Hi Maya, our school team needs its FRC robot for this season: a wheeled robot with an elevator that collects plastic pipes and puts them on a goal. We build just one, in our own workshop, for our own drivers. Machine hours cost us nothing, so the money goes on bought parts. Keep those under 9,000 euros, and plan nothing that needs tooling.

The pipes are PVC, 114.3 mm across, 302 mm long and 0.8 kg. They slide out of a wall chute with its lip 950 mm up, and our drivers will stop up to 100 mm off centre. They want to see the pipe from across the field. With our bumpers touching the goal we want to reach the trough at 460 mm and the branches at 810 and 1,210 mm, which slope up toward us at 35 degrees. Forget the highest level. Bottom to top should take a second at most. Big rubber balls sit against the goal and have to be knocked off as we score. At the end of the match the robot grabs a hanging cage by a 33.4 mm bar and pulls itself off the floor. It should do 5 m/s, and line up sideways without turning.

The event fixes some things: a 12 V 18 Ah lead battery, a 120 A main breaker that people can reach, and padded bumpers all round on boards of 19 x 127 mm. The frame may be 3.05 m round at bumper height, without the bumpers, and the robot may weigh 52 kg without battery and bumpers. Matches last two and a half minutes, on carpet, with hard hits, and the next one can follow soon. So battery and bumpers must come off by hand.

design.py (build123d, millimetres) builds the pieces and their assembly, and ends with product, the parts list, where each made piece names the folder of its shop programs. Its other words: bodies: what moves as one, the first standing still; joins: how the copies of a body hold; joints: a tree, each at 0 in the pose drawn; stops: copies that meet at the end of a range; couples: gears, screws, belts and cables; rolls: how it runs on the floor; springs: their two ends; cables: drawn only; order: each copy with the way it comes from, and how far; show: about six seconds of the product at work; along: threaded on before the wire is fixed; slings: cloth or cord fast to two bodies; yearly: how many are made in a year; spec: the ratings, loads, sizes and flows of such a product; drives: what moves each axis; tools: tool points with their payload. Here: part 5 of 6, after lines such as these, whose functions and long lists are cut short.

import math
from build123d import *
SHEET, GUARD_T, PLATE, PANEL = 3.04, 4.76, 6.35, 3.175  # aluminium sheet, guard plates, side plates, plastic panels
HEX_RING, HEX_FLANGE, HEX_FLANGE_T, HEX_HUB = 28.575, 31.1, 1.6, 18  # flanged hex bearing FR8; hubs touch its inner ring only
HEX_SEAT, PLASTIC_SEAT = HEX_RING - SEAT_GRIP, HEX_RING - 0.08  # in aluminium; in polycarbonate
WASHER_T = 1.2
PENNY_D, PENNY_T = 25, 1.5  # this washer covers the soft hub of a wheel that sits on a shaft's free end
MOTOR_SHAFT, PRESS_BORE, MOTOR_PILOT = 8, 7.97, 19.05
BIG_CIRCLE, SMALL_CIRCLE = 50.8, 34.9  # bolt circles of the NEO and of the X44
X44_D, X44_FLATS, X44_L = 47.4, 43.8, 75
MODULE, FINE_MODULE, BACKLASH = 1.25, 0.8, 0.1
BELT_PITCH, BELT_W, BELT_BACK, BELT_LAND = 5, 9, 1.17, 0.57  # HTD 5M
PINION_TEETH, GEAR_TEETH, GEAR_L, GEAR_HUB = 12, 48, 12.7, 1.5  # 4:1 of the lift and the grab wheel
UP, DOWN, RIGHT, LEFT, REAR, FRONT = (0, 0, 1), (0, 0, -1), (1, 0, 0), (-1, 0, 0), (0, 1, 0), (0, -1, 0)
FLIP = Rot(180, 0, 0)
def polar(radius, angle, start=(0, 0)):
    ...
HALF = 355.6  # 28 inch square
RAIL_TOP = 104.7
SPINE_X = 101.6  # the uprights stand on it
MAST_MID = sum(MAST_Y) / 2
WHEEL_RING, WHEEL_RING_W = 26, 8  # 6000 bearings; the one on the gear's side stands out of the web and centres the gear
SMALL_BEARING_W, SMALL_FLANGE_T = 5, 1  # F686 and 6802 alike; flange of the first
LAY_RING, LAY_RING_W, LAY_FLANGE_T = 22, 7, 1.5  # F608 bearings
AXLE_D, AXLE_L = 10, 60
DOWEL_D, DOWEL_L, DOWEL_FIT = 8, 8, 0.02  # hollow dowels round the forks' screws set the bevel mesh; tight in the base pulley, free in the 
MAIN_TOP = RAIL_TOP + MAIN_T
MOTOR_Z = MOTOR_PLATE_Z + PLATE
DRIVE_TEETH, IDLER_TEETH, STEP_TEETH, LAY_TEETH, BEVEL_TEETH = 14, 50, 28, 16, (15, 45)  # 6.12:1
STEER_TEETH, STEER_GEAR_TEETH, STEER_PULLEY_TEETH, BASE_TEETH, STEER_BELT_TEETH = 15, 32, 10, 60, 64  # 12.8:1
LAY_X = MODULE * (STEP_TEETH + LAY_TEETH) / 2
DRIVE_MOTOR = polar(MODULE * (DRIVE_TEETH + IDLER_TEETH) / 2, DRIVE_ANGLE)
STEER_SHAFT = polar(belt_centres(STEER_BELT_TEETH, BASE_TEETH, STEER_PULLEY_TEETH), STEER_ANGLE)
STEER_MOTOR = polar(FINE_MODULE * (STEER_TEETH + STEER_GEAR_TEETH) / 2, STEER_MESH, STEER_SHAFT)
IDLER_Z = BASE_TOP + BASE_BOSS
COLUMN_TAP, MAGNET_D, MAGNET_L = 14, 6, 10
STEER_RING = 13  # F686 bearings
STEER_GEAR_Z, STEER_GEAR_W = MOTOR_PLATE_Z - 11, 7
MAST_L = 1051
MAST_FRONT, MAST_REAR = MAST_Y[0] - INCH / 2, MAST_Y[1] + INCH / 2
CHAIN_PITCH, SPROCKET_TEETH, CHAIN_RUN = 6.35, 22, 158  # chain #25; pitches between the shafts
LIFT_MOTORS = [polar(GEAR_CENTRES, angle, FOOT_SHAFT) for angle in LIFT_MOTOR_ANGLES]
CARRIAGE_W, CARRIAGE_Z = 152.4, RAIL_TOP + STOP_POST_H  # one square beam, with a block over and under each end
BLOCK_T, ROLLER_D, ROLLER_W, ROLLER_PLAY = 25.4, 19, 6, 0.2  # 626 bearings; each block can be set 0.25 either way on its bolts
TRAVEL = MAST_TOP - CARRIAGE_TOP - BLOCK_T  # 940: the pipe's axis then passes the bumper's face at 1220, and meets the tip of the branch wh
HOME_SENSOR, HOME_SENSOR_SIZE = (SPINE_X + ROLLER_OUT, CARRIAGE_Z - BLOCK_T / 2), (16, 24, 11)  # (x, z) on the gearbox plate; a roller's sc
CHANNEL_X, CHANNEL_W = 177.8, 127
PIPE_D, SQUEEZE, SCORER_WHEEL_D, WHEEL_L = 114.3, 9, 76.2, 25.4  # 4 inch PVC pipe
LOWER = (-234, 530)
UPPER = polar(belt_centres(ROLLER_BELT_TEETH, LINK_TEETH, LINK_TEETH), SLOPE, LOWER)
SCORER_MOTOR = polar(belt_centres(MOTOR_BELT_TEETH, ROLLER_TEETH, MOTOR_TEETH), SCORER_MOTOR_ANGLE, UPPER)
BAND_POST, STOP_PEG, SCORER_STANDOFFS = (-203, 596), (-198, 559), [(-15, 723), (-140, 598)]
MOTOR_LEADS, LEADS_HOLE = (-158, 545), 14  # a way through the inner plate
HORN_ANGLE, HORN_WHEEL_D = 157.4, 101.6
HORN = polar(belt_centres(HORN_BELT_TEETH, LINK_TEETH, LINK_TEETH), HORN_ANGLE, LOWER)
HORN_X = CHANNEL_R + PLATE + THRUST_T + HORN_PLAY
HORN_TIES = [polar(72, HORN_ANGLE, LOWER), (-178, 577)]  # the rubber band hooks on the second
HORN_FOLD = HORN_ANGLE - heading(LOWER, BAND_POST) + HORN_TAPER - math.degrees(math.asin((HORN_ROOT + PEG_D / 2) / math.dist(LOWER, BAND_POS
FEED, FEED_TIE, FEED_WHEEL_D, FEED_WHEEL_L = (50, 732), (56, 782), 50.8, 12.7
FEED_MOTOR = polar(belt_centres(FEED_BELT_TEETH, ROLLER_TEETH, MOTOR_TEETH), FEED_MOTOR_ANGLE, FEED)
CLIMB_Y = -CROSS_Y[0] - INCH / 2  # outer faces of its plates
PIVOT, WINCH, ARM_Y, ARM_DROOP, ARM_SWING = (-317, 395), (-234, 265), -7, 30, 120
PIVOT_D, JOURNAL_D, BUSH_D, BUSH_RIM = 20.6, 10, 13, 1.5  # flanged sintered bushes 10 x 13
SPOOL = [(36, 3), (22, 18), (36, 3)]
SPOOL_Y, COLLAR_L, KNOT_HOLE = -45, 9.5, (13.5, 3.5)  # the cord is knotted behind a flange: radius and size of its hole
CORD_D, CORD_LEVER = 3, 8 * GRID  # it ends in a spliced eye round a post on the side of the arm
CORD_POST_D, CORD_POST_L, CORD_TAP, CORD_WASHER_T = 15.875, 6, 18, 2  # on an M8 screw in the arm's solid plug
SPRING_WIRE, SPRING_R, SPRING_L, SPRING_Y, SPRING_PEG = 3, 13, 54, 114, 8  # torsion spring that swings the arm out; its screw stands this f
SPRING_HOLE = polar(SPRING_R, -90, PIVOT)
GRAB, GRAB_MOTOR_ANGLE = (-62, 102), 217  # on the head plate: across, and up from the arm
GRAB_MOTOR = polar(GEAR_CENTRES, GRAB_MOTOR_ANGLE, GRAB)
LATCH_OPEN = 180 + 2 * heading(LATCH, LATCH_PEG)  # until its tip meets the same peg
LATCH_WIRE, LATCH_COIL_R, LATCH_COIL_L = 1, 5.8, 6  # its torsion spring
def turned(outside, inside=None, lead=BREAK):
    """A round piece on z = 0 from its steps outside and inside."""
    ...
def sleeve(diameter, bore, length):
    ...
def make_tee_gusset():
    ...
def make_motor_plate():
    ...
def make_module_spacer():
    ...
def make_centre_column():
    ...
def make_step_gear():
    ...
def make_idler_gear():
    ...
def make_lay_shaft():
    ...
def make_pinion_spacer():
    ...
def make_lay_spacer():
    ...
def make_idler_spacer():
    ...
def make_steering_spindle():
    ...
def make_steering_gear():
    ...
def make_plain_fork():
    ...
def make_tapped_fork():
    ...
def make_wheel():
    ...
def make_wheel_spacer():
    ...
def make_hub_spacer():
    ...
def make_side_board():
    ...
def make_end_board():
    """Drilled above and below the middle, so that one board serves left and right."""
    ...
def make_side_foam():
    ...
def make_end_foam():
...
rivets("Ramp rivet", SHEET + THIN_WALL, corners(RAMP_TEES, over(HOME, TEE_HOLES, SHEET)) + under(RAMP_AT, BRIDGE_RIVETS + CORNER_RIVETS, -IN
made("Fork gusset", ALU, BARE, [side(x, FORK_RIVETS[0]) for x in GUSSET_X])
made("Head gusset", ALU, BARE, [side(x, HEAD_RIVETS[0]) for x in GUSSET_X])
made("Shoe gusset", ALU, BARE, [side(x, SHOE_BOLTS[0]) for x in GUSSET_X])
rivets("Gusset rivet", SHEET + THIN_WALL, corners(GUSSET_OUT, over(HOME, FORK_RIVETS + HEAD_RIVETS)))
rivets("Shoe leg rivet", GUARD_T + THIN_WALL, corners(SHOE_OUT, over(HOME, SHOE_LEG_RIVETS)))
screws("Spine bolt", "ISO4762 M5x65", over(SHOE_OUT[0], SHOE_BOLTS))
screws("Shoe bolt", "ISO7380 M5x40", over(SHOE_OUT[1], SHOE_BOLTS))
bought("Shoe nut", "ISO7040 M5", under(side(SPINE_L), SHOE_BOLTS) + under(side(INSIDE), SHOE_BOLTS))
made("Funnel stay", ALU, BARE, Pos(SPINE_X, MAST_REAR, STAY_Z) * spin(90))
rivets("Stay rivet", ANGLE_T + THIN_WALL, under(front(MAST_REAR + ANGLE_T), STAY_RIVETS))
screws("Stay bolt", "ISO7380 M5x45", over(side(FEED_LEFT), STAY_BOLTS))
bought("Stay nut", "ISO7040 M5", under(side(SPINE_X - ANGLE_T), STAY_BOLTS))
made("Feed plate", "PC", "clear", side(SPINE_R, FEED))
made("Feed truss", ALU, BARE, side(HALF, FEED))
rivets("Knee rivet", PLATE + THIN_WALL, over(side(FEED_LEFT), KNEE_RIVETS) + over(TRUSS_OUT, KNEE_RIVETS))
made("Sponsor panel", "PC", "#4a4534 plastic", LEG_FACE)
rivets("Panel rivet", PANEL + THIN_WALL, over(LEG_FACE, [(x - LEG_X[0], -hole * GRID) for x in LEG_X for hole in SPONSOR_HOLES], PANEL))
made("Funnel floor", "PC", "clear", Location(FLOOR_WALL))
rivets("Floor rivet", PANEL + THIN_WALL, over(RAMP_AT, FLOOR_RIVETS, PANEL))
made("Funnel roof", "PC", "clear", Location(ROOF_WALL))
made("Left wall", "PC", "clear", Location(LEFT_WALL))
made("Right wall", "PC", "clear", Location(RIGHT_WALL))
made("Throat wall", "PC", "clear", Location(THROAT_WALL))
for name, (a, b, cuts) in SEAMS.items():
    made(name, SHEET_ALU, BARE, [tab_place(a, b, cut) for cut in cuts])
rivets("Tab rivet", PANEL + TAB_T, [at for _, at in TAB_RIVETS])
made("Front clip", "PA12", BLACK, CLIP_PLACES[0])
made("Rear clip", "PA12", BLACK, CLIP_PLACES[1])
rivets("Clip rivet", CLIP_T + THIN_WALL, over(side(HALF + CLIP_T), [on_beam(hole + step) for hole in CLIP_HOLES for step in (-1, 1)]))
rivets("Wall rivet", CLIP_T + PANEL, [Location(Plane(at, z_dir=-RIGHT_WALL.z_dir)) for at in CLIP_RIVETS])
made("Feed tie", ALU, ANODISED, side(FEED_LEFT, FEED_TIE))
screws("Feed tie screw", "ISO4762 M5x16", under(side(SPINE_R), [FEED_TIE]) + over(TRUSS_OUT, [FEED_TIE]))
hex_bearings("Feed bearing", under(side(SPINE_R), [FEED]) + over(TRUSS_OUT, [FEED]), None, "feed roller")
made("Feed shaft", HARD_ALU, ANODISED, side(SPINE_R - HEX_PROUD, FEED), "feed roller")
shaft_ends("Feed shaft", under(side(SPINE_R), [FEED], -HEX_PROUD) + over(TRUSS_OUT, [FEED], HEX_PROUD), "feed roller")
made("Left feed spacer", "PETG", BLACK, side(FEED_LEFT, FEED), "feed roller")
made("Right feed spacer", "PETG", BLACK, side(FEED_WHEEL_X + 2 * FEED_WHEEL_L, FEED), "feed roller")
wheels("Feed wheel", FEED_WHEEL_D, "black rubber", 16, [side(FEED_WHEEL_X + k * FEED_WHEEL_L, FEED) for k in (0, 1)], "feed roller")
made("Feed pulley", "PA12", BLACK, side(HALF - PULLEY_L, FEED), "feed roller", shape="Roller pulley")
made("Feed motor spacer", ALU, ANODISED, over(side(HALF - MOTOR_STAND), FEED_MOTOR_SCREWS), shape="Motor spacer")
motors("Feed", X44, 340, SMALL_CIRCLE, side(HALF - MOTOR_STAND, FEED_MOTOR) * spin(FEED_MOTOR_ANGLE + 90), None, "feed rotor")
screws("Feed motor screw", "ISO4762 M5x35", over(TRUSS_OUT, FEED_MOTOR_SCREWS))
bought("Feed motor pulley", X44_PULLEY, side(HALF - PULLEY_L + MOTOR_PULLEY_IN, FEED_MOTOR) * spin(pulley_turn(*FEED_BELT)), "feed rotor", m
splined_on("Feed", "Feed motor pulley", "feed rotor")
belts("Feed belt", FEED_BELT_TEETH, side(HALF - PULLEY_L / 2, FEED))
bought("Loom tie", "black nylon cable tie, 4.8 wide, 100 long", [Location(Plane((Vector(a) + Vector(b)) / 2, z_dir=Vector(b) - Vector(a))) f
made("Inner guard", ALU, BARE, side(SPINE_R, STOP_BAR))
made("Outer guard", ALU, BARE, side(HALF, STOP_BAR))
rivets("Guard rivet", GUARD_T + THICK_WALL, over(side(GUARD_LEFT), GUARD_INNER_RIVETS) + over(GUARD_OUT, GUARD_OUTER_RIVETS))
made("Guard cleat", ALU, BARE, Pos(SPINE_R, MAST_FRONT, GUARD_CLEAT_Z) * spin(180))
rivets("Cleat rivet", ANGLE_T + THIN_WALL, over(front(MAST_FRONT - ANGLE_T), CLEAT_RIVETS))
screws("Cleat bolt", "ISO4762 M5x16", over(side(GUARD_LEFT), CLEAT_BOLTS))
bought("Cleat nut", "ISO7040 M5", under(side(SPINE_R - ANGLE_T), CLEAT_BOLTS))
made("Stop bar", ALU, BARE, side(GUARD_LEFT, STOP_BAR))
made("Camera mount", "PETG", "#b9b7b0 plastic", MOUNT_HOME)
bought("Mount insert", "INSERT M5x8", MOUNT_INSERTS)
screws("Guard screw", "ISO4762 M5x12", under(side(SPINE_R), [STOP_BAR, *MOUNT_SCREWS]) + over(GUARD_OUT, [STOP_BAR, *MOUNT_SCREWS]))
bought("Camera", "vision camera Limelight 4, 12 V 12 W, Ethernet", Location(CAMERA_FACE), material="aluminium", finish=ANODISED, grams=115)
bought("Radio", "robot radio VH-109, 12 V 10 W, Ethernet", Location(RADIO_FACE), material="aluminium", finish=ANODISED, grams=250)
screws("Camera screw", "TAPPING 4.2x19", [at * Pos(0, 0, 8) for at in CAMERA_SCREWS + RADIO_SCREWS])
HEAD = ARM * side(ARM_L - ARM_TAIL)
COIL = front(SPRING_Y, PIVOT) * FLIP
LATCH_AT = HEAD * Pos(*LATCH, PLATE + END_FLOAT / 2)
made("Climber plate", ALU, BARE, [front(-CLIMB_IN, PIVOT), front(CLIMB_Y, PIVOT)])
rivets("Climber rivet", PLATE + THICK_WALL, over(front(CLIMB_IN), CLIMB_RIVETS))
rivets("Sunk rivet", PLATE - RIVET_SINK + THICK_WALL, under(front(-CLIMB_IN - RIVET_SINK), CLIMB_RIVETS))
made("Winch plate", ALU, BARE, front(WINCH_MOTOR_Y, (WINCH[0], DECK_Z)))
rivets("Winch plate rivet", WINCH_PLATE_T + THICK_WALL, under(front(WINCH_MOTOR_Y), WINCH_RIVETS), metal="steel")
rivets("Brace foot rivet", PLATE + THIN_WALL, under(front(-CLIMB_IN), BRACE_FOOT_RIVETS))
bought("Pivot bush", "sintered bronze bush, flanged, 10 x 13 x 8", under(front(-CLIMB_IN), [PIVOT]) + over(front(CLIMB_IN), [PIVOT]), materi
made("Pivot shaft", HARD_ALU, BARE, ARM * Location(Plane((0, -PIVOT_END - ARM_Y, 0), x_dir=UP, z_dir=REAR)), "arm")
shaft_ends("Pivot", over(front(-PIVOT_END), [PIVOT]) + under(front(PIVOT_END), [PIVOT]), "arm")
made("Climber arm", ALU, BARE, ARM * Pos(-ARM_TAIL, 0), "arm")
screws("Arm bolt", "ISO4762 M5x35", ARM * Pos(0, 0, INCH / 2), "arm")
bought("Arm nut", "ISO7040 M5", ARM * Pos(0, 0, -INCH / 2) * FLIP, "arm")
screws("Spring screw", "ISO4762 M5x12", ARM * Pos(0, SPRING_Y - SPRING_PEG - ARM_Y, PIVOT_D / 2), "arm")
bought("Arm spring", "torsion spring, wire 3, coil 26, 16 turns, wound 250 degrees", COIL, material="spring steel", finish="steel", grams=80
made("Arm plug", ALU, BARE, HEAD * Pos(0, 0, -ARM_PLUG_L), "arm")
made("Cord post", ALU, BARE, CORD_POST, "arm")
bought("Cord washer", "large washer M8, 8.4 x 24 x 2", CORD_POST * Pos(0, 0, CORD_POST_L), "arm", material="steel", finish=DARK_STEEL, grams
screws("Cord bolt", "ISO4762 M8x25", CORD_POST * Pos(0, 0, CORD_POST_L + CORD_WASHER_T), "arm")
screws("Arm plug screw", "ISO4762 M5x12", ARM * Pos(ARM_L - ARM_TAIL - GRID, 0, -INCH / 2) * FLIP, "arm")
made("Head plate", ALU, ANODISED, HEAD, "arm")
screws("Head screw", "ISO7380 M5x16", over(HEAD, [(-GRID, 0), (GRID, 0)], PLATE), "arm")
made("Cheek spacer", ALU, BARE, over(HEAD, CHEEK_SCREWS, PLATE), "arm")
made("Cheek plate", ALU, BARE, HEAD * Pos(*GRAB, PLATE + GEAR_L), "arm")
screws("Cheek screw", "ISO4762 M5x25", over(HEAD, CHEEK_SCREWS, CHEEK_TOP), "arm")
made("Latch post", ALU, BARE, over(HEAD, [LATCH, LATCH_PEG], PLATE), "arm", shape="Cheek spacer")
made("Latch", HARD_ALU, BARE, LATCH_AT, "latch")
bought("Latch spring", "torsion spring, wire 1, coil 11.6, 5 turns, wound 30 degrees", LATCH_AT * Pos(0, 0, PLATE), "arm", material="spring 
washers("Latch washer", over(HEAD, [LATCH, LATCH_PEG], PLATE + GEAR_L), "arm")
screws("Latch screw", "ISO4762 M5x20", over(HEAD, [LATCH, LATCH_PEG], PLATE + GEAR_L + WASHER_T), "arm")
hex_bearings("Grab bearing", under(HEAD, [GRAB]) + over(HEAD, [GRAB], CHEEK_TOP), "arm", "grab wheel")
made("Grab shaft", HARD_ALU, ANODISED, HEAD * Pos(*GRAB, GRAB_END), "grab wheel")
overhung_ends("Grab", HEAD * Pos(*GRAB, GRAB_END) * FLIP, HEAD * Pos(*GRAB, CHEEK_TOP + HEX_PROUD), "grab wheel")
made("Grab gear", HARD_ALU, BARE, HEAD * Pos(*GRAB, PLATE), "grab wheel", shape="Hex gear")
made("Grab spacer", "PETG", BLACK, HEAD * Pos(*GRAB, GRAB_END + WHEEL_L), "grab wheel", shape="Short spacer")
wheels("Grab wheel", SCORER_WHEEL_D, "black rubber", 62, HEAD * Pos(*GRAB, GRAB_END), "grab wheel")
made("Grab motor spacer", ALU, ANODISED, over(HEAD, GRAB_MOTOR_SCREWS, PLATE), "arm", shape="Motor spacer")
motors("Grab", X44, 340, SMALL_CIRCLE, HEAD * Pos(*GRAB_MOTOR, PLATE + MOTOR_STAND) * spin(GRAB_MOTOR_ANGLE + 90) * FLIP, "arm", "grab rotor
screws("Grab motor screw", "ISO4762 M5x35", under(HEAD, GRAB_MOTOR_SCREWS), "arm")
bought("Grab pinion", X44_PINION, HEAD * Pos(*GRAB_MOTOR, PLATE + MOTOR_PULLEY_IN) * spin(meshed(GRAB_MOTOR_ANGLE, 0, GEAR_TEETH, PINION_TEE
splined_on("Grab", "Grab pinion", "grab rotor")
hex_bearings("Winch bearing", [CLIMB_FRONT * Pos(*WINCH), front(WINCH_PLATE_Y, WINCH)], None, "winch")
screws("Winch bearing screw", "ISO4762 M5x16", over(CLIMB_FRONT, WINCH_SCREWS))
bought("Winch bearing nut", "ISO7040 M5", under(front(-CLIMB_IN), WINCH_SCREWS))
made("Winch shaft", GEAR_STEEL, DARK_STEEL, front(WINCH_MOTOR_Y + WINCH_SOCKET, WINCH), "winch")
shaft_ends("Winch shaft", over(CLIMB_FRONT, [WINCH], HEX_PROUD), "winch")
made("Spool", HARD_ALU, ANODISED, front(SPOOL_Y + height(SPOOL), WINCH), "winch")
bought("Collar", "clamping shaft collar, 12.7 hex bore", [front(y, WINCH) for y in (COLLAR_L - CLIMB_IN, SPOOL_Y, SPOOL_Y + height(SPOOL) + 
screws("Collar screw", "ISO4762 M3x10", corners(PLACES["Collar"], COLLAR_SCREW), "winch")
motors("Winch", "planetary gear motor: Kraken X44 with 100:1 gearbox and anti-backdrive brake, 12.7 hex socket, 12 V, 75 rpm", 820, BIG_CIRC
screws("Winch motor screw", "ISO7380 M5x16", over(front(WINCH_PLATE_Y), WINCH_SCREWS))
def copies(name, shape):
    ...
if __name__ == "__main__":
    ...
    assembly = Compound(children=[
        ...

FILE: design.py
        *copies("Lay bearing outer ring", flanged(LAY_RING, 12.5, LAY_RING_W - LAY_FLANGE_T, 25, LAY_FLANGE_T)),  # Lay bearing outer ring
        *copies("Lay bearing inner ring", flanged(12, MOTOR_SHAFT, LAY_RING_W - LAY_FLANGE_T, 12.1, LAY_FLANGE_T)),  # Lay bearing inner ring
        *copies("Lay shaft", make_lay_shaft()),  # Lay shaft
        *copies("Lay spacer", make_lay_spacer()),  # Lay spacer
        *copies("Pinion spacer", make_pinion_spacer()),  # Pinion spacer
        *copies("Bevel pinion", bevel_pinion()),  # Bevel pinion
        *copies("Pinion washer", ring(9, 4.3, 0.8)),  # Pinion washer
        *copies("Pinion screw", button_screw(4, 8)),  # Pinion screw
        *copies("Step gear", make_step_gear()),  # Step gear
        *copies("Idler gear", make_idler_gear()),  # Idler gear
        *copies("Idler bearing outer ring", ring(24, 18.3, SMALL_BEARING_W)),  # Idler bearing outer ring
        *copies("Idler bearing inner ring", ring(17.9, 15, SMALL_BEARING_W)),  # Idler bearing inner ring
        *copies("Idler spacer", make_idler_spacer()),  # Idler spacer
        *copies("Centre column", make_centre_column()),  # Centre column
        *copies("Column screw", cap_screw(6, 20)),  # Column screw
        *copies("Encoder magnet", turned([(MAGNET_D, MAGNET_L)], lead=0.15)),  # Encoder magnet
        *copies("Tapped fork", make_tapped_fork()),  # Tapped fork
        *copies("Plain fork", make_plain_fork()),  # Plain fork
        *copies("Fork dowel", sleeve(DOWEL_D, 6.2, DOWEL_L)),  # Fork dowel
        *copies("Fork screw", cap_screw(6, 30)),  # Fork screw
        *copies("Axle", axle_screw()),  # Axle
        *copies("Wheel spacer", make_wheel_spacer()),  # Wheel spacer
        *copies("Hub spacer", make_hub_spacer()),  # Hub spacer
        *copies("Wheel", make_wheel()),  # Wheel
        *copies("Tread", tread()),  # Tread
        *copies("Tread screw", button_screw(4, 10)),  # Tread screw
        *copies("Wheel bearing outer ring", ring(WHEEL_RING, 15.5, WHEEL_RING_W)),  # Wheel bearing outer ring
        *copies("Wheel bearing inner ring", ring(15.1, AXLE_D, WHEEL_RING_W)),  # Wheel bearing inner ring
        *copies("Bevel gear", bevel_gear()),  # Bevel gear
        *copies("Bevel screw", button_screw(4, 12)),  # Bevel screw
        *copies("Spindle bearing outer ring", flanged(STEER_RING, 8.6, SMALL_BEARING_W - SMALL_FLANGE_T, 15, SMALL_FLANGE_T)),  # Spindle bearing outer ring
        *copies("Spindle bearing inner ring", flanged(8.2, 6, SMALL_BEARING_W - SMALL_FLANGE_T, 8.3, SMALL_FLANGE_T)),  # Spindle bearing inner ring
        *copies("Steering spindle", make_steering_spindle()),  # Steering spindle
        *copies("Steering pulley", motor_pulley(STEER_PULLEY_TEETH, MOTOR_SHAFT, BELT_W + 0.2, STEER_RIM)),  # Steering pulley
        *copies("Steering gear", make_steering_gear()),  # Steering gear
        *copies("Steering belt", belt(*STEER_BELT)),  # Steering belt
        *copies("Module spacer", make_module_spacer()),  # Module spacer
        *copies("Motor plate", make_motor_plate()),  # Motor plate
        *copies("Spacer screw", cap_screw(5, 60)),  # Spacer screw
        *copies("Drive motor", motor_case([(58, 26), (56, 2), (59, 12), (50, 3), (52, 45), (46, 3)], BIG_CIRCLE, flats=52.4)),  # Drive motor
        *copies("Drive rotor", drive_shaft()),  # Drive rotor
        *copies("Steering motor", neo_case()),  # Steering motor
        *copies("Steering rotor", motor_shaft(19)),  # Steering rotor
        *copies("Module motor screw", button_screw(5, 12)),  # Module motor screw
        *copies("Drive pinion", drive_pinion()),  # Drive pinion
        *copies("Drive clip", e_clip()),  # Drive clip
        *copies("Steering pinion", pinion(FINE_MODULE, STEER_TEETH, STEER_GEAR_W + 2, PRESS_BORE)),  # Steering pinion
        *copies("Steering encoder", encoder()),  # Steering encoder
        *copies("Encoder screw", cap_screw(3, 10)),  # Encoder screw
        *copies("Module bolt", cap_screw(5, 70)),  # Module bolt
        *copies("Module nut", lock_nut()),  # Module nut
        *copies("Side board", make_side_board()),  # Side board
        *copies("End board", make_end_board()),  # End board
        *copies("Packer", make_packer()),  # Packer
        *copies("Packer pad", make_packer_pad()),  # Packer pad
        *copies("Corner angle", make_corner_angle()),  # Corner angle
        *copies("Corner screw", wood_screw(4, 16)),  # Corner screw
        *copies("Tee nut", tee_nut()),  # Tee nut
        *copies("Side foam", make_side_foam()),  # Side foam
        *copies("End foam", make_end_foam()),  # End foam
        *copies("Side cloth", make_side_cloth()),  # Side cloth
        *copies("End cloth", make_end_cloth()),  # End cloth
        *copies("End patch", make_end_patch()),  # End patch
        *copies("Staple", staple()),  # Staple
        *copies("Bumper bracket", make_bumper_bracket()),  # Bumper bracket
        *copies("Bracket rivet", rivet(GRIPS["Bracket rivet"])),  # Bracket rivet
        *copies("Thumb screw", thumb_screw(6, 20, [(12, 8), (20, 5)])),  # Thumb screw
        *copies("Upright", make_upright()),  # Upright
        *copies("Foot gusset", make_foot_gusset()),  # Foot gusset
        *copies("Gearbox plate", make_gearbox_plate()),  # Gearbox plate
        *copies("Foot rivet", rivet(GRIPS["Foot rivet"])),  # Foot rivet
        *copies("Foot rail rivet", rivet(GRIPS["Foot rail rivet"])),  # Foot rail rivet
        *copies("Upright plug", make_upright_plug()),  # Upright plug
        *copies("Top tube", make_top_tube()),  # Top tube
        *copies("End plug", make_end_plug()),  # End plug
        *copies("Plug screw", button_screw(5, 8)),  # Plug screw
        *copies("End plug screw", button_screw(5, 12)),  # End plug screw
        *copies("Front gusset", make_front_gusset()),  # Front gusset
        *copies("Rear gusset", make_rear_gusset()),  # Rear gusset
        *copies("Top screw", cap_screw(5, 20)),  # Top screw
        *copies("Top rivet", rivet(GRIPS["Top rivet"])),  # Top rivet
        *copies("Brace", make_brace()),  # Brace
        *copies("Brace rivet", rivet(GRIPS["Brace rivet"])),  # Brace rivet
        *copies("Cable tie", cable_tie()),  # Cable tie
        *copies("Top plate", make_top_plate()),  # Top plate
        *copies("Cap screw", button_screw(5, 16)),  # Cap screw
        *copies("Cap rivet", rivet(GRIPS["Cap rivet"])),  # Cap rivet
        *copies("Lift bearing outer ring", flanged(HEX_RING, 22, PLATE, HEX_FLANGE, HEX_FLANGE_T)),  # Lift bearing outer ring
        *copies("Lift bearing inner ring", hex_inner_ring()),  # Lift bearing inner ring
        *copies("Lift shaft", make_lift_shaft()),  # Lift shaft
        *copies("Lift shaft washer", ring(15, 5.3, WASHER_T)),  # Lift shaft washer
        *copies("Lift shaft screw", button_screw(5, 12)),  # Lift shaft screw
        *copies("Outer spacer", make_outer_spacer()),  # Outer spacer
        *copies("Middle spacer", make_middle_spacer()),  # Middle spacer
        *copies("Gear spacer", make_gear_spacer()),  # Gear spacer
        *copies("Sprocket", sprocket()),  # Sprocket
        *copies("Lift gear", make_hex_gear()),  # Lift gear
        *copies("Lift motor", x44_case()),  # Lift motor
        *copies("Lift rotor", x44_shaft()),  # Lift rotor
        *copies("Lift pinion", x44_pinion()),  # Lift pinion
        *copies("Lift rotor screw", button_screw(5, 8)),  # Lift rotor screw
        *copies("Lift motor screw", button_screw(5, 12)),  # Lift motor screw
        *copies("Chain", chain()),  # Chain
        *copies("Stop post", stop_post()),  # Stop post
        *copies("Stop post screw", cap_screw(8, 12)),  # Stop post screw
        *copies("Home sensor", unit(HOME_SENSOR_SIZE, 0, thread=5, depth=8)),  # Home sensor
        *copies("Home sensor screw", cap_screw(5, 12)),  # Home sensor screw
        *copies("Energy chain", energy_chain()),  # Energy chain
        *copies("Energy chain end", energy_chain_end()),  # Energy chain end
        *copies("Energy chain rivet", rivet(GRIPS["Energy chain rivet"])),  # Energy chain rivet
        *copies("Energy chain screw", button_screw(5, 8)),  # Energy chain screw
        *copies("Lamp bracket", make_lamp_bracket()),  # Lamp bracket
        *copies("Lamp rivet", rivet(GRIPS["Lamp rivet"])),  # Lamp rivet
        *copies("Lamp", lamp_body()),  # Lamp
        *copies("Lamp lens", lamp_lens()),  # Lamp lens
        *copies("Lamp nut", ring(30, 22, 6)),  # Lamp nut
        *copies("Carriage beam", make_carriage_beam()),  # Carriage beam
        *copies("Carriage post", make_carriage_post()),  # Carriage post
        *copies("Chain plate", make_chain_plate()),  # Chain plate
        *copies("Carriage rivet", rivet(GRIPS["Carriage rivet"])),  # Carriage rivet
        *copies("Chain anchor", make_chain_anchor()),  # Chain anchor
        *copies("Anchor screw", cap_screw(5, 10)),  # Anchor screw
        *copies("Carriage bolt", cap_screw(5, 110)),  # Carriage bolt
        *copies("Bearing block", make_bearing_block()),  # Bearing block
        *copies("Block bolt", cap_screw(5, 110)),  # Block bolt
        *copies("Block nut", lock_nut()),  # Block nut
        *copies("Roller spacer", make_roller_spacer()),  # Roller spacer
        *copies("Edge roller", ring(ROLLER_D, 6, ROLLER_W)),  # Edge roller
        *copies("Edge roller screw", cap_screw(6, 45)),  # Edge roller screw
        *copies("Roller shim", ring(10, 6.1, 1)),  # Roller shim
        *copies("Face roller", ring(ROLLER_D, 6, ROLLER_W)),  # Face roller
        *copies("Face roller screw", cap_screw(6, 20)),  # Face roller screw
        *copies("Carrier plate", make_carrier_plate()),  # Carrier plate
        *copies("Post rivet", rivet(GRIPS["Post rivet"])),  # Post rivet
        *copies("Carriage nut", lock_nut()),  # Carriage nut
        *copies("Inner plate", make_inner_plate()),  # Inner plate
        *copies("Outer plate", make_outer_plate()),  # Outer plate
        *copies("Scorer standoff", make_scorer_standoff()),  # Scorer standoff
        *copies("Inner standoff screw", cap_screw(5, 16)),  # Inner standoff screw
        *copies("Outer plate screw", cap_screw(5, 16)),  # Outer plate screw
        *copies("Low plate screw", button_screw(5, 16)),  # Low plate screw
        *copies("Carrier screw", cap_screw(5, 25)),  # Carrier screw
        *copies("Floor block", make_floor_block()),  # Floor block
        *copies("Scorer floor", make_scorer_floor()),  # Scorer floor
        *copies("Floor screw", button_screw(4, 12)),  # Floor screw
        *copies("Beam sensor", beam_sensor()),  # Beam sensor
        *copies("Grommet", flanged(LEADS_HOLE + 0.2, 11, PLATE, 17, 1.5)),  # Grommet
        *copies("Beam sensor screw", button_screw(3, 12)),  # Beam sensor screw
        *copies("Scorer motor spacer", make_motor_spacer()),  # Scorer motor spacer
        *copies("Scorer motor", x44_case()),  # Scorer motor
        *copies("Scorer rotor", x44_shaft()),  # Scorer rotor
        *copies("Scorer motor screw", cap_screw(5, 35)),  # Scorer motor screw
        *copies("Scorer motor pulley", x44_pulley()),  # Scorer motor pulley
        *copies("Scorer rotor screw", button_screw(5, 8)),  # Scorer rotor screw
        *copies("Inner roller bearing outer ring", flanged(HEX_RING, 22, PLATE, HEX_FLANGE, HEX_FLANGE_T)),  # Inner roller bearing outer ring
        *copies("Inner roller bearing inner ring", hex_inner_ring()),  # Inner roller bearing inner ring
        *copies("Outer roller bearing outer ring", flanged(HEX_RING, 22, PLATE, HEX_FLANGE, HEX_FLANGE_T)),  # Outer roller bearing outer ring
        *copies("Outer roller bearing inner ring", hex_inner_ring()),  # Outer roller bearing inner ring
        *copies("Upper shaft", make_upper_shaft()),  # Upper shaft
        *copies("Lower shaft", make_lower_shaft()),  # Lower shaft
        *copies("Roller washer", ring(15, 5.3, WASHER_T)),  # Roller washer
        *copies("Roller screw", button_screw(5, 12)),  # Roller screw
        *copies("Roller pulley", make_roller_pulley()),  # Roller pulley
        *copies("Link pulley", make_link_pulley()),  # Link pulley
        *copies("Short spacer", make_short_spacer()),  # Short spacer
        *copies("End spacer", make_end_spacer()),  # End spacer
        *copies("Wheel gap spacer", make_wheel_gap_spacer()),  # Wheel gap spacer
        *copies("Boss spacer", make_boss_spacer()),  # Boss spacer
        *copies("Upper wheel", compliant_wheel(SCORER_WHEEL_D, WHEEL_L, 12)),  # Upper wheel
        *copies("Lower wheel", compliant_wheel(SCORER_WHEEL_D, WHEEL_L, 12)),  # Lower wheel
        *copies("Scorer belt", belt(*SCORER_BELT)),  # Scorer belt
        *copies("Roller belt", belt(*ROLLER_BELT)),  # Roller belt
        *copies("Horn boss", make_horn_boss()),  # Horn boss
        *copies("Thrust ring", make_thrust_ring()),  # Thrust ring
        *copies("Peg", make_peg()),  # Peg
        *copies("Peg screw", cap_screw(5, 55)),  # Peg screw
        *copies("Peg washer", ring(15, 5.3, WASHER_T)),  # Peg washer
        *copies("Peg nut", lock_nut()),  # Peg nut
        *copies("Inner horn plate", make_inner_horn_plate()),  # Inner horn plate
        *copies("Outer horn plate", make_outer_horn_plate()),  # Outer horn plate
        *copies("Finger", make_finger()),  # Finger
        *copies("Finger spacer", make_finger_spacer()),  # Finger spacer
        *copies("Horn tie", make_horn_tie()),  # Horn tie
        *copies("Horn bolt", button_screw(5, 40)),  # Horn bolt
        *copies("Horn nut", lock_nut()),  # Horn nut
        *copies("Horn bearing outer ring", flanged(HEX_RING, 22, PLATE, HEX_FLANGE, HEX_FLANGE_T)),  # Horn bearing outer ring
        *copies("Horn bearing inner ring", hex_inner_ring()),  # Horn bearing inner ring
        *copies("Horn shaft", make_horn_shaft()),  # Horn shaft
        *copies("Horn wheel washer", ring(PENNY_D, 5.3, PENNY_T)),  # Horn wheel washer
        *copies("Horn shaft washer", ring(15, 5.3, WASHER_T)),  # Horn shaft washer
        *copies("Horn shaft screw", button_screw(5, 12)),  # Horn shaft screw
        *copies("Horn wheel", compliant_wheel(HORN_WHEEL_D, WHEEL_L, 12)),  # Horn wheel
        *copies("Horn wheel spacer", make_horn_wheel_spacer()),  # Horn wheel spacer
        *copies("Horn pulley spacer", make_horn_pulley_spacer()),  # Horn pulley spacer
        *copies("Horn pulley", make_link_pulley()),  # Horn pulley
        *copies("Horn belt", belt(*HORN_BELT)),  # Horn belt
        *copies("Rubber band", rubber_band()),  # Rubber band
        *copies("Funnel leg", make_funnel_leg()),  # Funnel leg
        *copies("Funnel strut", make_funnel_strut()),  # Funnel strut
        *copies("Funnel beam", make_funnel_beam()),  # Funnel beam
        *copies("Runner", make_runner()),  # Runner
        *copies("Back tube", make_back_tube()),  # Back tube
        *copies("Bridge tube", make_bridge_tube()),  # Bridge tube
        *copies("Ramp gusset", make_tee_gusset()),  # Ramp gusset
        *copies("Bridge gusset", make_bridge_gusset()),  # Bridge gusset
        *copies("Corner gusset", make_corner_gusset()),  # Corner gusset
        *copies("Ramp rivet", rivet(GRIPS["Ramp rivet"])),  # Ramp rivet
        *copies("Fork gusset", make_fork_gusset()),  # Fork gusset
        *copies("Head gusset", make_head_gusset()),  # Head gusset
        *copies("Shoe gusset", make_shoe_gusset()),  # Shoe gusset
        *copies("Gusset rivet", rivet(GRIPS["Gusset rivet"])),  # Gusset rivet
        *copies("Shoe leg rivet", rivet(GRIPS["Shoe leg rivet"])),  # Shoe leg rivet
        *copies("Spine bolt", cap_screw(5, 65)),  # Spine bolt
        *copies("Shoe bolt", button_screw(5, 40)),  # Shoe bolt
        *copies("Shoe nut", lock_nut()),  # Shoe nut
        *copies("Funnel stay", make_funnel_stay()),  # Funnel stay
        *copies("Stay rivet", rivet(GRIPS["Stay rivet"])),  # Stay rivet
        *copies("Stay bolt", button_screw(5, 45)),  # Stay bolt
        *copies("Stay nut", lock_nut()),  # Stay nut
        *copies("Feed plate", make_feed_plate()),  # Feed plate
        *copies("Feed truss", make_feed_truss()),  # Feed truss
        *copies("Knee rivet", rivet(GRIPS["Knee rivet"])),  # Knee rivet
        *copies("Sponsor panel", make_sponsor_panel()),  # Sponsor panel
        *copies("Panel rivet", rivet(GRIPS["Panel rivet"])),  # Panel rivet
        *copies("Funnel floor", make_funnel_floor()),  # Funnel floor
        *copies("Floor rivet", rivet(GRIPS["Floor rivet"])),  # Floor rivet
        *copies("Funnel roof", make_funnel_roof()),  # Funnel roof
        *copies("Left wall", make_left_wall()),  # Left wall
        *copies("Right wall", make_right_wall()),  # Right wall
        *copies("Throat wall", make_throat_wall()),  # Throat wall
        *copies("Right tab", make_right_tab()),  # Right tab
        *copies("Left tab", make_left_tab()),  # Left tab
        *copies("Floor tab", make_floor_tab()),  # Floor tab
        *copies("Throat tab", make_throat_tab()),  # Throat tab
        *copies("Tab rivet", rivet(GRIPS["Tab rivet"])),  # Tab rivet
        *copies("Front clip", make_front_clip()),  # Front clip
        *copies("Rear clip", make_rear_clip()),  # Rear clip
        *copies("Clip rivet", rivet(GRIPS["Clip rivet"])),  # Clip rivet
        *copies("Wall rivet", rivet(GRIPS["Wall rivet"])),  # Wall rivet
        *copies("Feed tie", make_feed_tie()),  # Feed tie
        *copies("Feed tie screw", cap_screw(5, 16)),  # Feed tie screw
        *copies("Feed bearing outer ring", flanged(HEX_RING, 22, PLATE, HEX_FLANGE, HEX_FLANGE_T)),  # Feed bearing outer ring
        *copies("Feed bearing inner ring", hex_inner_ring()),  # Feed bearing inner ring
        *copies("Feed shaft", make_feed_shaft()),  # Feed shaft
        *copies("Feed shaft washer", ring(15, 5.3, WASHER_T)),  # Feed shaft washer
        *copies("Feed shaft screw", button_screw(5, 12)),  # Feed shaft screw
        *copies("Left feed spacer", make_left_feed_spacer()),  # Left feed spacer
        *copies("Right feed spacer", make_right_feed_spacer()),  # Right feed spacer
        *copies("Feed wheel", compliant_wheel(FEED_WHEEL_D, FEED_WHEEL_L, 6)),  # Feed wheel
        *copies("Feed pulley", make_roller_pulley()),  # Feed pulley
        *copies("Feed motor spacer", make_motor_spacer()),  # Feed motor spacer
        *copies("Feed motor", x44_case()),  # Feed motor
        *copies("Feed rotor", x44_shaft()),  # Feed rotor
        *copies("Feed motor screw", cap_screw(5, 35)),  # Feed motor screw
        *copies("Feed motor pulley", x44_pulley()),  # Feed motor pulley
        *copies("Feed rotor screw", button_screw(5, 8)),  # Feed rotor screw
        *copies("Feed belt", belt(*FEED_BELT)),  # Feed belt
        *copies("Loom tie", loom_tie()),  # Loom tie
        *copies("Inner guard", make_inner_guard()),  # Inner guard
        *copies("Outer guard", make_outer_guard()),  # Outer guard
        *copies("Guard rivet", rivet(GRIPS["Guard rivet"])),  # Guard rivet
        *copies("Guard cleat", make_guard_cleat()),  # Guard cleat
        *copies("Cleat rivet", rivet(GRIPS["Cleat rivet"])),  # Cleat rivet
        *copies("Cleat bolt", cap_screw(5, 16)),  # Cleat bolt
        *copies("Cleat nut", lock_nut()),  # Cleat nut
        *copies("Stop bar", make_stop_bar()),  # Stop bar
        *copies("Camera mount", make_camera_mount()),  # Camera mount
        *copies("Mount insert", heat_set_insert()),  # Mount insert
        *copies("Guard screw", cap_screw(5, 12)),  # Guard screw
        *copies("Camera", camera()),  # Camera
        *copies("Radio", radio()),  # Radio
        *copies("Camera screw", tapping_screw(4.2, 19)),  # Camera screw
        *copies("Climber plate", make_climber_plate()),  # Climber plate
        *copies("Climber rivet", rivet(GRIPS["Climber rivet"])),  # Climber rivet
        *copies("Sunk rivet", rivet(GRIPS["Sunk rivet"])),  # Sunk rivet
        *copies("Winch plate", make_winch_plate()),  # Winch plate
        *copies("Winch plate rivet", rivet(GRIPS["Winch plate rivet"])),  # Winch plate rivet
        *copies("Brace foot rivet", rivet(GRIPS["Brace foot rivet"])),  # Brace foot rivet
        *copies("Pivot bush", flanged(BUSH_D, JOURNAL_D, PLATE, 16, BUSH_RIM)),  # Pivot bush
        *copies("Pivot shaft", make_pivot_shaft()),  # Pivot shaft
        *copies("Pivot washer", ring(15, 5.3, WASHER_T)),  # Pivot washer
        *copies("Pivot screw", button_screw(5, 12)),  # Pivot screw
        *copies("Climber arm", make_climber_arm()),  # Climber arm
        *copies("Arm bolt", cap_screw(5, 35)),  # Arm bolt
        *copies("Arm nut", lock_nut()),  # Arm nut
        *copies("Spring screw", cap_screw(5, 12)),  # Spring screw
        *copies("Arm spring", arm_spring()),  # Arm spring
        *copies("Arm plug", make_arm_plug()),  # Arm plug
        *copies("Cord post", make_cord_post()),  # Cord post
        *copies("Cord washer", ring(24, 8.4, CORD_WASHER_T)),  # Cord washer
        *copies("Cord bolt", cap_screw(8, 25)),  # Cord bolt
        *copies("Arm plug screw", cap_screw(5, 12)),  # Arm plug screw
        *copies("Head plate", make_head_plate()),  # Head plate
        *copies("Head screw", button_screw(5, 16)),  # Head screw
        *copies("Cheek spacer", make_cheek_spacer()),  # Cheek spacer
        *copies("Cheek plate", make_cheek_plate()),  # Cheek plate
        *copies("Cheek screw", cap_screw(5, 25)),  # Cheek screw
        *copies("Latch post", make_cheek_spacer()),  # Latch post
        *copies("Latch", make_latch()),  # Latch
        *copies("Latch spring", latch_spring()),  # Latch spring
        *copies("Latch washer", ring(15, 5.3, WASHER_T)),  # Latch washer
        *copies("Latch screw", cap_screw(5, 20)),  # Latch screw
        *copies("Grab bearing outer ring", flanged(HEX_RING, 22, PLATE, HEX_FLANGE, HEX_FLANGE_T)),  # Grab bearing outer ring
        *copies("Grab bearing inner ring", hex_inner_ring()),  # Grab bearing inner ring
        *copies("Grab shaft", make_grab_shaft()),  # Grab shaft
        *copies("Grab wheel washer", ring(PENNY_D, 5.3, PENNY_T)),  # Grab wheel washer
        *copies("Grab shaft washer", ring(15, 5.3, WASHER_T)),  # Grab shaft washer
        *copies("Grab shaft screw", button_screw(5, 12)),  # Grab shaft screw
        *copies("Grab gear", make_hex_gear()),  # Grab gear
        *copies("Grab spacer", make_short_spacer()),  # Grab spacer
        *copies("Grab wheel", compliant_wheel(SCORER_WHEEL_D, WHEEL_L, 12)),  # Grab wheel
        *copies("Grab motor spacer", make_motor_spacer()),  # Grab motor spacer
        *copies("Grab motor", x44_case()),  # Grab motor
        *copies("Grab rotor", x44_shaft()),  # Grab rotor
        *copies("Grab motor screw", cap_screw(5, 35)),  # Grab motor screw
        *copies("Grab pinion", x44_pinion()),  # Grab pinion
        *copies("Grab rotor screw", button_screw(5, 8)),  # Grab rotor screw
        *copies("Winch bearing outer ring", flanged(HEX_RING, 22, PLATE, HEX_FLANGE, HEX_FLANGE_T)),  # Winch bearing outer ring
        *copies("Winch bearing inner ring", hex_inner_ring()),  # Winch bearing inner ring
        *copies("Winch bearing screw", cap_screw(5, 16)),  # Winch bearing screw
        *copies("Winch bearing nut", lock_nut()),  # Winch bearing nut
        *copies("Winch shaft", make_winch_shaft()),  # Winch shaft
        *copies("Winch shaft washer", ring(15, 5.3, WASHER_T)),  # Winch shaft washer
        *copies("Winch shaft screw", button_screw(5, 12)),  # Winch shaft screw
        *copies("Spool", make_spool()),  # Spool
        *copies("Collar", shaft_collar()),  # Collar
        *copies("Collar screw", cap_screw(3, 10)),  # Collar screw
        *copies("Winch motor", motor_case([(60, 58), (X44_D, X44_L)], BIG_CIRCLE, HEX_SEAT - 0.05, 20.2)),  # Winch motor
        *copies("Winch rotor", winch_output()),  # Winch rotor
        *copies("Winch motor screw", button_screw(5, 16)),  # Winch motor screw
    ])


# ---- How it moves
PLACE_OF = {copy: at for name, places in PLACES.items() for copy, at in zip(every(name), places)}
JOINTS, COUPLES, STOPS, SPRINGS, DRIVES, JOINS, ORDER, CABLES = [], [], [], [], [], [], [], []


def hinge(name, on, place, **words):
    JOINTS.append({"name": name, "type": "hinge", "on": on, "moves": name, "at": list(place.position), "axis": list(place.z_axis.direction), **words})


def couple(follows, drive, between, **words):
    COUPLES.append({"follows": follows, "drive": drive, "between": between, **words})


def drive(joint, motor, number, rated, peak, speed, **words):
    DRIVES.append({"joint": joint, "by": [f"{motor} motor-{number}", f"{motor} rotor-{number}"], "rated": rated, "peak": peak, "speed": speed, **words})


def join(how, inner, outer):
    """Joins the copies of inner to those of outer, in equal shares."""
    inner, outer = named(inner), named(outer)
    JOINS.extend([copy, outer[k * len(outer) // len(inner)], how] for k, copy in enumerate(inner))


def named(*items):
    """Copies, from names of pieces, names of copies and lists of them."""
    return [copy for item in items for copy in (named(*item) if isinstance(item, list) else every(item) if item in PLACES else [item])]


def put(way, *items, travel=80):
    """One step for each item."""
    return [{"put": named(item), "from": list(way), "travel": travel} for item in items]


def fit(*items, sign=1, travel=110):
    """Each copy goes in along its own axis."""
    steps = []
    for item in items:
        ways = {}
        for copy in named(item):
            ways.setdefault(tuple(round(sign * part, 4) + 0.0 for part in PLACE_OF[copy].z_axis.direction), []).append(copy)
        steps += [step for way, alike in ways.items() for step in put(way, alike, travel=travel)]
    return steps


def carry(item, *moves):
    """A way in of several straight moves, from its place outward."""
    return [{"put": named(item), "path": [list(move) for move in moves]}]


def rings(name, *numbers):
    return [f"{name} {ring} ring-{number}" for number in numbers or range(1, len(PLACES[f"{name} outer ring"]) + 1) for ring in ("outer", "inner")]


def motor(name, number=1):
    return [f"{name} motor-{number}", f"{name} rotor-{number}"]


def group(name, first, *steps):
    return [{"group": name, "steps": [{"put": named(first)}, *[step for some in steps for step in some]]}]


def wind(*items):
    return [{"put": [copy], "in_place": "wound"} for copy in named(*items)]


def shaft_end(name):
    return fit(f"{name} washer", f"{name} screw", travel=20)


ORDER += [{"put": ["Belly pan-1"]}, *put(UP, *every("Rail"), "Spine", "Cross rail", "Short cross rail"), *fit("Pan rivet", "Tee gusset", "Tee rivet")]
ORDER += put(UP, "Gyro", ["Battery plug", "Battery lead plug"])

for k, corner in enumerate(CORNERS):
    n = k + 1
    hinge(FORK[k], "frame", FORKS[k])
    hinge(WHEEL[k], FORK[k], AXLES[k])
    hinge(LAY[k], FORK[k], FORKS[k] * Pos(LAY_X, 0, RAIL_TOP))
    hinge(IDLER[k], FORK[k], FORKS[k] * Pos(0, 0, IDLER_Z))
    hinge(DRIVE_ROTOR[k], "frame", MODULES[k] * Pos(*DRIVE_MOTOR, MOTOR_Z))
    hinge(SPINDLE[k], "frame", MODULES[k] * Pos(*STEER_SHAFT, MAIN_TOP))
    hinge(STEER_ROTOR[k], "frame", MODULES[k] * Pos(*STEER_MOTOR, MOTOR_Z))
    couple(LAY[k], WHEEL[k], [f"Bevel pinion-{n}", f"Bevel gear-{n}"], ratio=BEVEL_TEETH[1] / BEVEL_TEETH[0])
    couple(IDLER[k], LAY[k], [f"Step gear-{n}", f"Lay shaft-{n}"], ratio=-LAY_TEETH / STEP_TEETH)
    couple(DRIVE_ROTOR[k], IDLER[k], [f"Drive pinion-{n}", f"Idler gear-{n}"], ratio=-IDLER_TEETH / DRIVE_TEETH)
    couple(SPINDLE[k], FORK[k], [f"Steering pulley-{n}", f"Base pulley-{n}"], belt=f"Steering belt-{n}")
    couple(STEER_ROTOR[k], SPINDLE[k], [f"Steering pinion-{n}", f"Steering gear-{n}"], ratio=-STEER_GEAR_TEETH / STEER_TEETH)
    drive(FORK[k], "Steering", n, 3.2, 3.2, 2660)  # a current limit of 10 A spares the few belt teeth in mesh
    drive(WHEEL[k], "Drive", n, 6, 22, 6650, **{"with": FORK[k]})

    def own(name):
        return every(name, k)

    ORDER += group(f"{corner} idler set", own("Step gear"), put(DOWN, rings("Idler bearing", 2 * n - 1)), put(UP, own("Idler gear"), own("Idler spacer"), rings("Idler bearing", 2 * n)))
    ORDER += group(f"{corner} wheel set", own("Wheel"), wind(own("Tread")), fit(own("Tread screw")), put(LEFT, rings("Wheel bearing", 2 * n)), put(RIGHT, own("Hub spacer"), rings("Wheel bearing", 2 * n - 1), own("Bevel gear"), own("Bevel screw"), own("Wheel spacer")[0]))
    ORDER += group(f"{corner} spindle set", own("Steering spindle"), put(DOWN, own("Steering pulley")), put(UP, own("Steering gear")))
    ORDER += group(f"{corner} steering set", motor("Steering", n), put(DOWN, own("Steering pinion")))
    ORDER += group(
        f"{corner} motor set", own("Motor plate"),
        put(UP, motor("Drive", n), f"@{corner} steering set", own("Steering encoder"), own("Encoder screw")),
        put(DOWN, rings("Spindle bearing", 2 * n), own("Module motor screw"), own("Drive pinion")),
        put(LEFT, own("Drive clip"), travel=20),
    )
    ORDER += group(
        f"{corner} module", own("Main plate"),
        put(DOWN, rings("Steering bearing", n), own("Bearing screw")),
        put(UP, own("Base pulley"), rings("Lay bearing", 2 * n), own("Lay shaft"), f"@{corner} idler set", own("Centre column"), own("Encoder magnet")),
        put(DOWN, own("Column screw"), own("Lay spacer"), rings("Lay bearing", 2 * n - 1), own("Pinion spacer"), own("Bevel pinion"), own("Pinion washer"), own("Pinion screw"), own("Fork dowel"), own("Tapped fork")),
        put(UP, own("Fork screw")[:2]),
        put(LEFT, f"@{corner} wheel set", own("Wheel spacer")[1], travel=150),
        put(DOWN, own("Plain fork"), travel=120),
        put(LEFT, own("Axle")),
        put(UP, own("Fork screw")[2:], rings("Spindle bearing", 2 * n - 1), f"@{corner} spindle set"),
        wind(own("Steering belt")),
        put(UP, own("Module spacer"), f"@{corner} motor set", own("Spacer screw")),
    )
    ORDER += put(UP, f"@{corner} module", travel=160)
ORDER += fit("Module bolt", "Module nut")
for inner, outer in (
    ("Idler gear", "Step gear"), ("Bevel pinion", "Lay shaft"),
    ("Steering pinion", "Steering rotor"),  # pressed on the loose motor, with the shaft's far end on an anvil pin through the hole in its back
    ("Steering pulley", "Steering spindle"), ("Steering gear", "Steering spindle"),
    (every("Idler bearing outer ring")[::2], "Step gear"), (every("Idler bearing outer ring")[1::2], "Idler gear"),
    ("Lay bearing outer ring", "Base pulley"), ("Fork dowel", "Base pulley"), ("Wheel bearing outer ring", "Wheel"),
    ("Spindle bearing inner ring", "Steering spindle"), (every("Spindle bearing outer ring")[::2], "Main plate"), (every("Spindle bearing outer ring")[1::2], "Motor plate"),
):
    join("press", inner, outer)
join("glue", "Encoder magnet", "Centre column")

CORD_R = (SPOOL[1][0] + CORD_D) / 2
CORD_OUT = [math.dist(WINCH, polar(CORD_LEVER, swing - ARM_DROOP, PIVOT)) for swing in (0, ARM_SWING)]
CORD_RATIO = round((CORD_OUT[1] - CORD_OUT[0]) / CORD_R / math.radians(ARM_SWING), 1)  # it changes through the swing; this is its mean
hinge("arm", "frame", front(ARM_Y, PIVOT), range=[0, ARM_SWING])
hinge("winch", "frame", front(SPOOL_Y, WINCH))
hinge("grab wheel", "arm", HEAD * Pos(*GRAB))
hinge("grab rotor", "arm", HEAD * Pos(*GRAB_MOTOR))
hinge("latch", "arm", LATCH_AT, range=[0, LATCH_OPEN])
STOPS += [{"joint": "latch", "at": at, "between": ["Latch-1", "Latch post-2"]} for at in (0, LATCH_OPEN)]
COUPLES.append({"follows": "winch", "drive": "arm", "ratio": CORD_RATIO, "cable": True})
couple("grab rotor", "grab wheel", ["Grab pinion-1", "Grab gear-1"], ratio=-GEAR_TEETH / PINION_TEETH)
# The current limit sets both torques. With the arm out the peak pulls 3.1 kN of cord and stresses the winch shaft to 620 MPa; its bar is bought quenched and tempered, with a yield of 900
drive("arm", "Winch", 1, 100, 120, 70, brake=True)
drive("grab wheel", "Grab", 1, 2.4, 16, 11290)
SPRINGS.append({"copy": "Arm spring-1", "from": ["frame", list(front(CLIMB_Y - PLATE / 2, SPRING_HOLE).position)], "to": ["arm", list((COIL * Pos(*polar(SPRING_R, ARM_DROOP - 90 + SPRING_LEG), -SPRING_PEG)).position)]})
SPRINGS.append({"copy": "Latch spring-1", "from": ["arm", list((LATCH_AT * Pos(*LATCH_LEGS[1], PLATE + LATCH_COIL_L - 0.6)).position)], "to": ["latch", list((LATCH_AT * Pos(*LATCH_LEGS[0], PLATE - 3)).position)]})
join("press", "Pivot bush", "Climber plate")
join("press", "Grab bearing outer ring", ["Head plate", "Cheek plate"])
join("press", "Winch bearing outer ring", ["Climber plate-1", "Winch plate"])
join("clamp", "Collar", "Winch shaft")
ORDER += group("grab drive", motor("Grab"), fit("Grab pinion", sign=-1), fit("Grab rotor screw"))
ORDER += group(
    "grab head", "Head plate",
    fit(rings("Grab bearing", 1), "Grab gear", "Cheek spacer", "Cheek plate", rings("Grab bearing", 2), "Cheek screw", "Grab shaft"),
    fit("Grab spacer", "Grab wheel", sign=-1), fit("Grab wheel washer", travel=20), shaft_end("Grab shaft"),
    fit("Grab motor spacer"), put(HEAD.z_axis.direction, "@grab drive"), fit("Grab motor screw"),
    fit("Latch post", "Latch", "Latch spring", "Latch washer", "Latch screw"),
)
ORDER += group(
    "arm set", "Pivot shaft",
    put(FRONT, "Climber arm", travel=220), fit("Arm bolt", "Arm nut", "Arm plug", "Arm plug screw", "Cord post", "Cord washer", "Cord bolt", "Spring screw"),
)
ORDER += group("winch drive", "Winch plate", put(REAR, motor("Winch")), put(FRONT, rings("Winch bearing", 2), "Winch motor screw"))
ORDER += group(
    "climber", "Climber plate-1",
    put(FRONT, rings("Winch bearing", 1), "Winch bearing screw", "Brace"), fit("Winch bearing nut", "Brace foot rivet"),
    put(REAR, "Winch shaft", "Collar-1", "Collar-2", "Spool", "Collar-3", "@winch drive", travel=260), fit("Collar screw", travel=20),
    put(REAR, "Pivot bush-1", "@arm set", "Arm spring", "Pivot bush-2", "Climber plate-2", travel=100), shaft_end("Pivot"), shaft_end("Winch shaft"),
    put(HEAD.z_axis.direction, "@grab head"), fit("Head screw"),
)
ORDER += put(UP, "@climber", travel=260) + fit("Climber rivet", "Sunk rivet", "Winch plate rivet")

JOINTS.append({"name": "lift", "type": "slide", "on": "frame", "moves": "carriage", "at": [SPINE_X, MAST_MID, CARRIAGE_Z], "axis": list(UP), "range": [0, TRAVEL]})
STOPS += [{"joint": "lift", "at": 0, "between": ["Carriage beam-1", "Stop post-1"]}, {"joint": "lift", "at": TRAVEL, "between": ["Bearing block-3", "Top plate-1"]}]
for name, at in zip(SHAFTS, SHAFT_AT):
    hinge(name, "frame", front(MAST_MID, at))
for n in (1, 2):
    couple("foot shaft", "lift", [f"Sprocket-{n}", f"Chain anchor-{n}"], ratio=360 / (SPROCKET_TEETH * CHAIN_PITCH), belt=f"Chain-{n}")
    couple("top shaft", "foot shaft", [f"Sprocket-{n + 2}", f"Sprocket-{n}"], ratio=1, belt=f"Chain-{n}")
for n, (name, at) in enumerate(zip(LIFT_ROTORS, LIFT_MOTORS), 1):
    hinge(name, "frame", front(MAST_REAR, at))
    couple(name, "foot shaft", [f"Lift pinion-{n}", "Lift gear-1"], ratio=-GEAR_TEETH / PINION_TEETH)
    ORDER += group(f"lift drive {n}", motor("Lift", n), put(FRONT, f"Lift pinion-{n}", f"Lift rotor screw-{n}"))
drive("lift", "Lift", 1, 215, 1450, 2000)
join("press", "Lift bearing outer ring", ["Foot gusset", "Gearbox plate", "Front gusset", "Rear gusset"])
ORDER += put(UP, "Foot gusset", "Gearbox plate", "Upright", travel=200) + fit("Foot rail rivet", "Foot rivet") + fit(rings("Lift bearing", 1, 2), travel=20)
ORDER += put(UP, "Lift gear") + carry("@lift drive 2", (0, 30, 0), (0, 0, 1100)) + carry("@lift drive 1", (0, 30, 0), (0, 0, 1100)) + carry("Lift motor screw", (0, -40, 0), (0, 0, 1100))
ORDER += put(UP, "Gear spacer", "Sprocket-2", "Middle spacer-1", "Sprocket-1", "Outer spacer-1", "Stop post", travel=160) + put(FRONT, "Lift shaft-1", travel=260)
ORDER += fit("Stop post screw", "Home sensor", "Home sensor screw", travel=75)
ORDER += group(
    "carriage set", "Chain plate",
    put(RIGHT, "Carriage beam"), fit("Carriage rivet"), fit("Carriage bolt", travel=130), put(LEFT, "Chain anchor", "Energy chain end-2"), fit("Anchor screw", "Energy chain screw"),
    put(DOWN, every("Bearing block")[:2]), put(UP, every("Bearing block")[2:]), fit("Block bolt", travel=130), fit("Block nut"),
    fit("Roller shim", "Face roller", "Face roller screw", "Roller spacer", "Edge roller", "Edge roller screw"),
)
ORDER += put(UP, "@carriage set", travel=MAST_L) + put(UP, "Upright plug") + fit("Plug screw")
ORDER += group("top set", "Top tube", fit("End plug", "End plug screw"), put(RIGHT, "Energy chain end-1", "Energy chain rivet"))
ORDER += put(FRONT, "Front gusset") + put(REAR, "Rear gusset") + put(UP, "@top set") + fit("Top screw", "Top rivet", "Brace rivet", rings("Lift bearing", 3, 4), travel=30)
ORDER += put(UP, "Outer spacer-3", "Sprocket-4", "Middle spacer-2", "Sprocket-3", "Outer spacer-2") + put(FRONT, "Lift shaft-2", travel=260) + shaft_end("Lift shaft")
# With the tensioner slack, each master link is pushed through anchor and chain; its loose plate follows, and pliers snap its clip into both grooves
ORDER += wind("Chain", "Energy chain") + put(UP, "Top plate") + fit("Cap screw", "Cap rivet")
ORDER += put(REAR, "Lamp bracket", "Funnel stay") + fit("Lamp rivet", "Stay rivet") + put(UP, ["Lamp", "Lamp lens"]) + put(DOWN, "Lamp nut")
ORDER += [{"put": every("Cable tie"), "in_place": "tied"}]
join("tie", "Cable tie", "Brace")

hinge("upper roller", "carriage", side(CHANNEL_X, UPPER))
hinge("lower roller", "carriage", side(CHANNEL_X, LOWER))
hinge("scorer rotor", "carriage", side(CHANNEL_X, SCORER_MOTOR))
hinge("horn", "carriage", side(HORN_X, LOWER) * FLIP, range=[0, HORN_FOLD], after={"lift": 300})  # lower down its finger would meet the camera guard
hinge("horn wheel", "horn", side(HORN_X, HORN))
couple("scorer rotor", "upper roller", ["Scorer motor pulley-1", "Roller pulley-1"], belt="Scorer belt-1")
couple("lower roller", "upper roller", ["Link pulley-2", "Link pulley-1"], belt="Roller belt-1")
couple("horn wheel", "lower roller", ["Horn pulley-2", "Horn pulley-1"], belt="Horn belt-1")
drive("upper roller", "Scorer", 1, 1.8, 12, 15060)
STOPS += [{"joint": "horn", "at": 0, "between": ["Inner horn plate-1", "Peg-2"]}, {"joint": "horn", "at": HORN_FOLD, "between": ["Inner horn plate-1", "Peg-1"]}]
SPRINGS.append({"copy": "Rubber band-1", "from": ["carriage", [BAND_X, *BAND_POST]], "to": ["horn", [BAND_X, *HORN_TIES[1]]]})
join("press", "Grommet", "Inner plate")
join("press", "Horn boss", "Outer plate")
join("press", "Inner roller bearing outer ring", "Inner plate")
join("press", "Outer roller bearing outer ring", ["Outer plate", "Horn boss"])
join("press", "Horn bearing outer ring", ["Inner horn plate", "Outer horn plate", "Outer horn plate"])
ORDER += group("scorer drive", motor("Scorer"), put(LEFT, "Scorer motor pulley", "Scorer rotor screw"))
ORDER += group("horn side", "Inner horn plate", put(LEFT, "Horn bolt", rings("Horn bearing", 1)))
ORDER += group("carrier", "Carrier plate", put(LEFT, "Carriage post"), fit("Post rivet"))
ORDER += group(
    "scorer", "Inner plate",
    put(LEFT, "@carrier", "Grommet", rings("Inner roller bearing"), "Beam sensor"), put(RIGHT, "Beam sensor screw", every("Floor block")[:2], "Scorer standoff"),
    put(LEFT, "Carrier screw", "Inner standoff screw"),
    put(RIGHT, "Upper shaft", "Lower shaft", "Roller pulley", "Scorer motor spacer", "@scorer drive", travel=220), put(LEFT, "Scorer motor screw"), wind("Scorer belt"),
    put(RIGHT, "Short spacer-1", "End spacer", ["Upper wheel-1", "Lower wheel-1"], "Wheel gap spacer", ["Upper wheel-2", "Lower wheel-2"], every("Short spacer")[1:], "Link pulley", travel=220), wind("Roller belt"),
    put(RIGHT, "Scorer floor", every("Floor block")[2:], travel=150), fit("Floor screw", travel=20),
    put(RIGHT, "Outer plate", "Outer plate screw", "Low plate screw", rings("Outer roller bearing", 1), "Boss spacer", "Thrust ring", "@horn side", "Horn boss", rings("Outer roller bearing", 2)),
    put(RIGHT, "Horn shaft", "Horn pulley spacer", "Horn pulley", "Horn tie", "Finger-1", "Finger spacer", "Finger-2", travel=110), wind("Horn belt"),
    put(RIGHT, "Outer horn plate", "Horn nut", rings("Horn bearing", 2, 3), "Peg", "Peg screw"), put(LEFT, "Horn wheel spacer", "Horn wheel"), put(LEFT, "Peg washer", "Peg nut", travel=14),
    shaft_end("Roller"), fit("Horn wheel washer", travel=20), shaft_end("Horn shaft"), wind("Rubber band"),
)
ORDER += put(RIGHT, "@scorer", "Carriage nut", travel=260)

hinge("feed roller", "frame", side(HALF, FEED))
hinge("feed rotor", "frame", side(HALF, FEED_MOTOR))
couple("feed rotor", "feed roller", ["Feed motor pulley-1", "Feed pulley-1"], belt="Feed belt-1")
drive("feed roller", "Feed", 1, 1.8, 12, 15060)
join("stake", "Knee rivet", ["Runner-1", "Funnel leg-1", "Funnel beam", "Funnel leg-2"])  # these and the next are blind rivets, upset by their own mandrels
join("stake", "Floor rivet", "Funnel floor")
join("stake", [copy for copy, (wall, _) in zip(every("Tab rivet"), TAB_RIVETS) if wall is ROOF_WALL], "Funnel roof")
join("press", "Feed bearing outer ring", ["Feed plate", "Feed truss"])
ORDER += group("feed drive", motor("Feed"), put(RIGHT, "Feed motor pulley", "Feed rotor screw"))
ORDER += group("ramp", "Back tube", put(-RAMP_PLANE.y_dir, "Runner", "Funnel beam"), put(-RAMP_PLANE.z_dir, "Bridge tube", "Ramp gusset", "Bridge gusset", "Corner gusset"), fit("Ramp rivet"))
ORDER += group(
    "funnel", "@ramp",
    put(RIGHT, "Funnel leg", "Funnel strut", "Fork gusset", "Head gusset", "Shoe gusset", "Feed plate", "Feed truss", "Gusset rivet", "Shoe leg rivet", "Knee rivet", travel=30),
    fit("Sponsor panel", "Panel rivet"), put(RAMP_PLANE.y_dir, "Funnel floor", travel=420), fit("Floor rivet", travel=20),
    put(RAMP_PLANE.z_dir, "Throat wall", "Throat tab", travel=30), put(-LEFT_WALL.z_dir, "Left wall", travel=30),
    put(RAMP_PLANE.z_dir, "Floor tab", "Right wall", travel=30), put(RIGHT, "Front clip", "Rear clip", "Clip rivet"), fit("Wall rivet", travel=20),
    put(ROOF_WALL.z_dir, "Funnel roof"), fit("Left tab", "Right tab", "Tab rivet", travel=20),
    put(FRONT, "Feed tie"), fit("Feed tie screw", rings("Feed bearing")),
    put(FRONT, "Left feed spacer", *every("Feed wheel"), "Right feed spacer", "Feed pulley"), put(RIGHT, "Feed shaft", travel=260), shaft_end("Feed shaft"),
    put(UP, "Feed motor spacer"), put(LEFT, "@feed drive", travel=30), fit("Feed motor screw"), wind("Feed belt"),
)
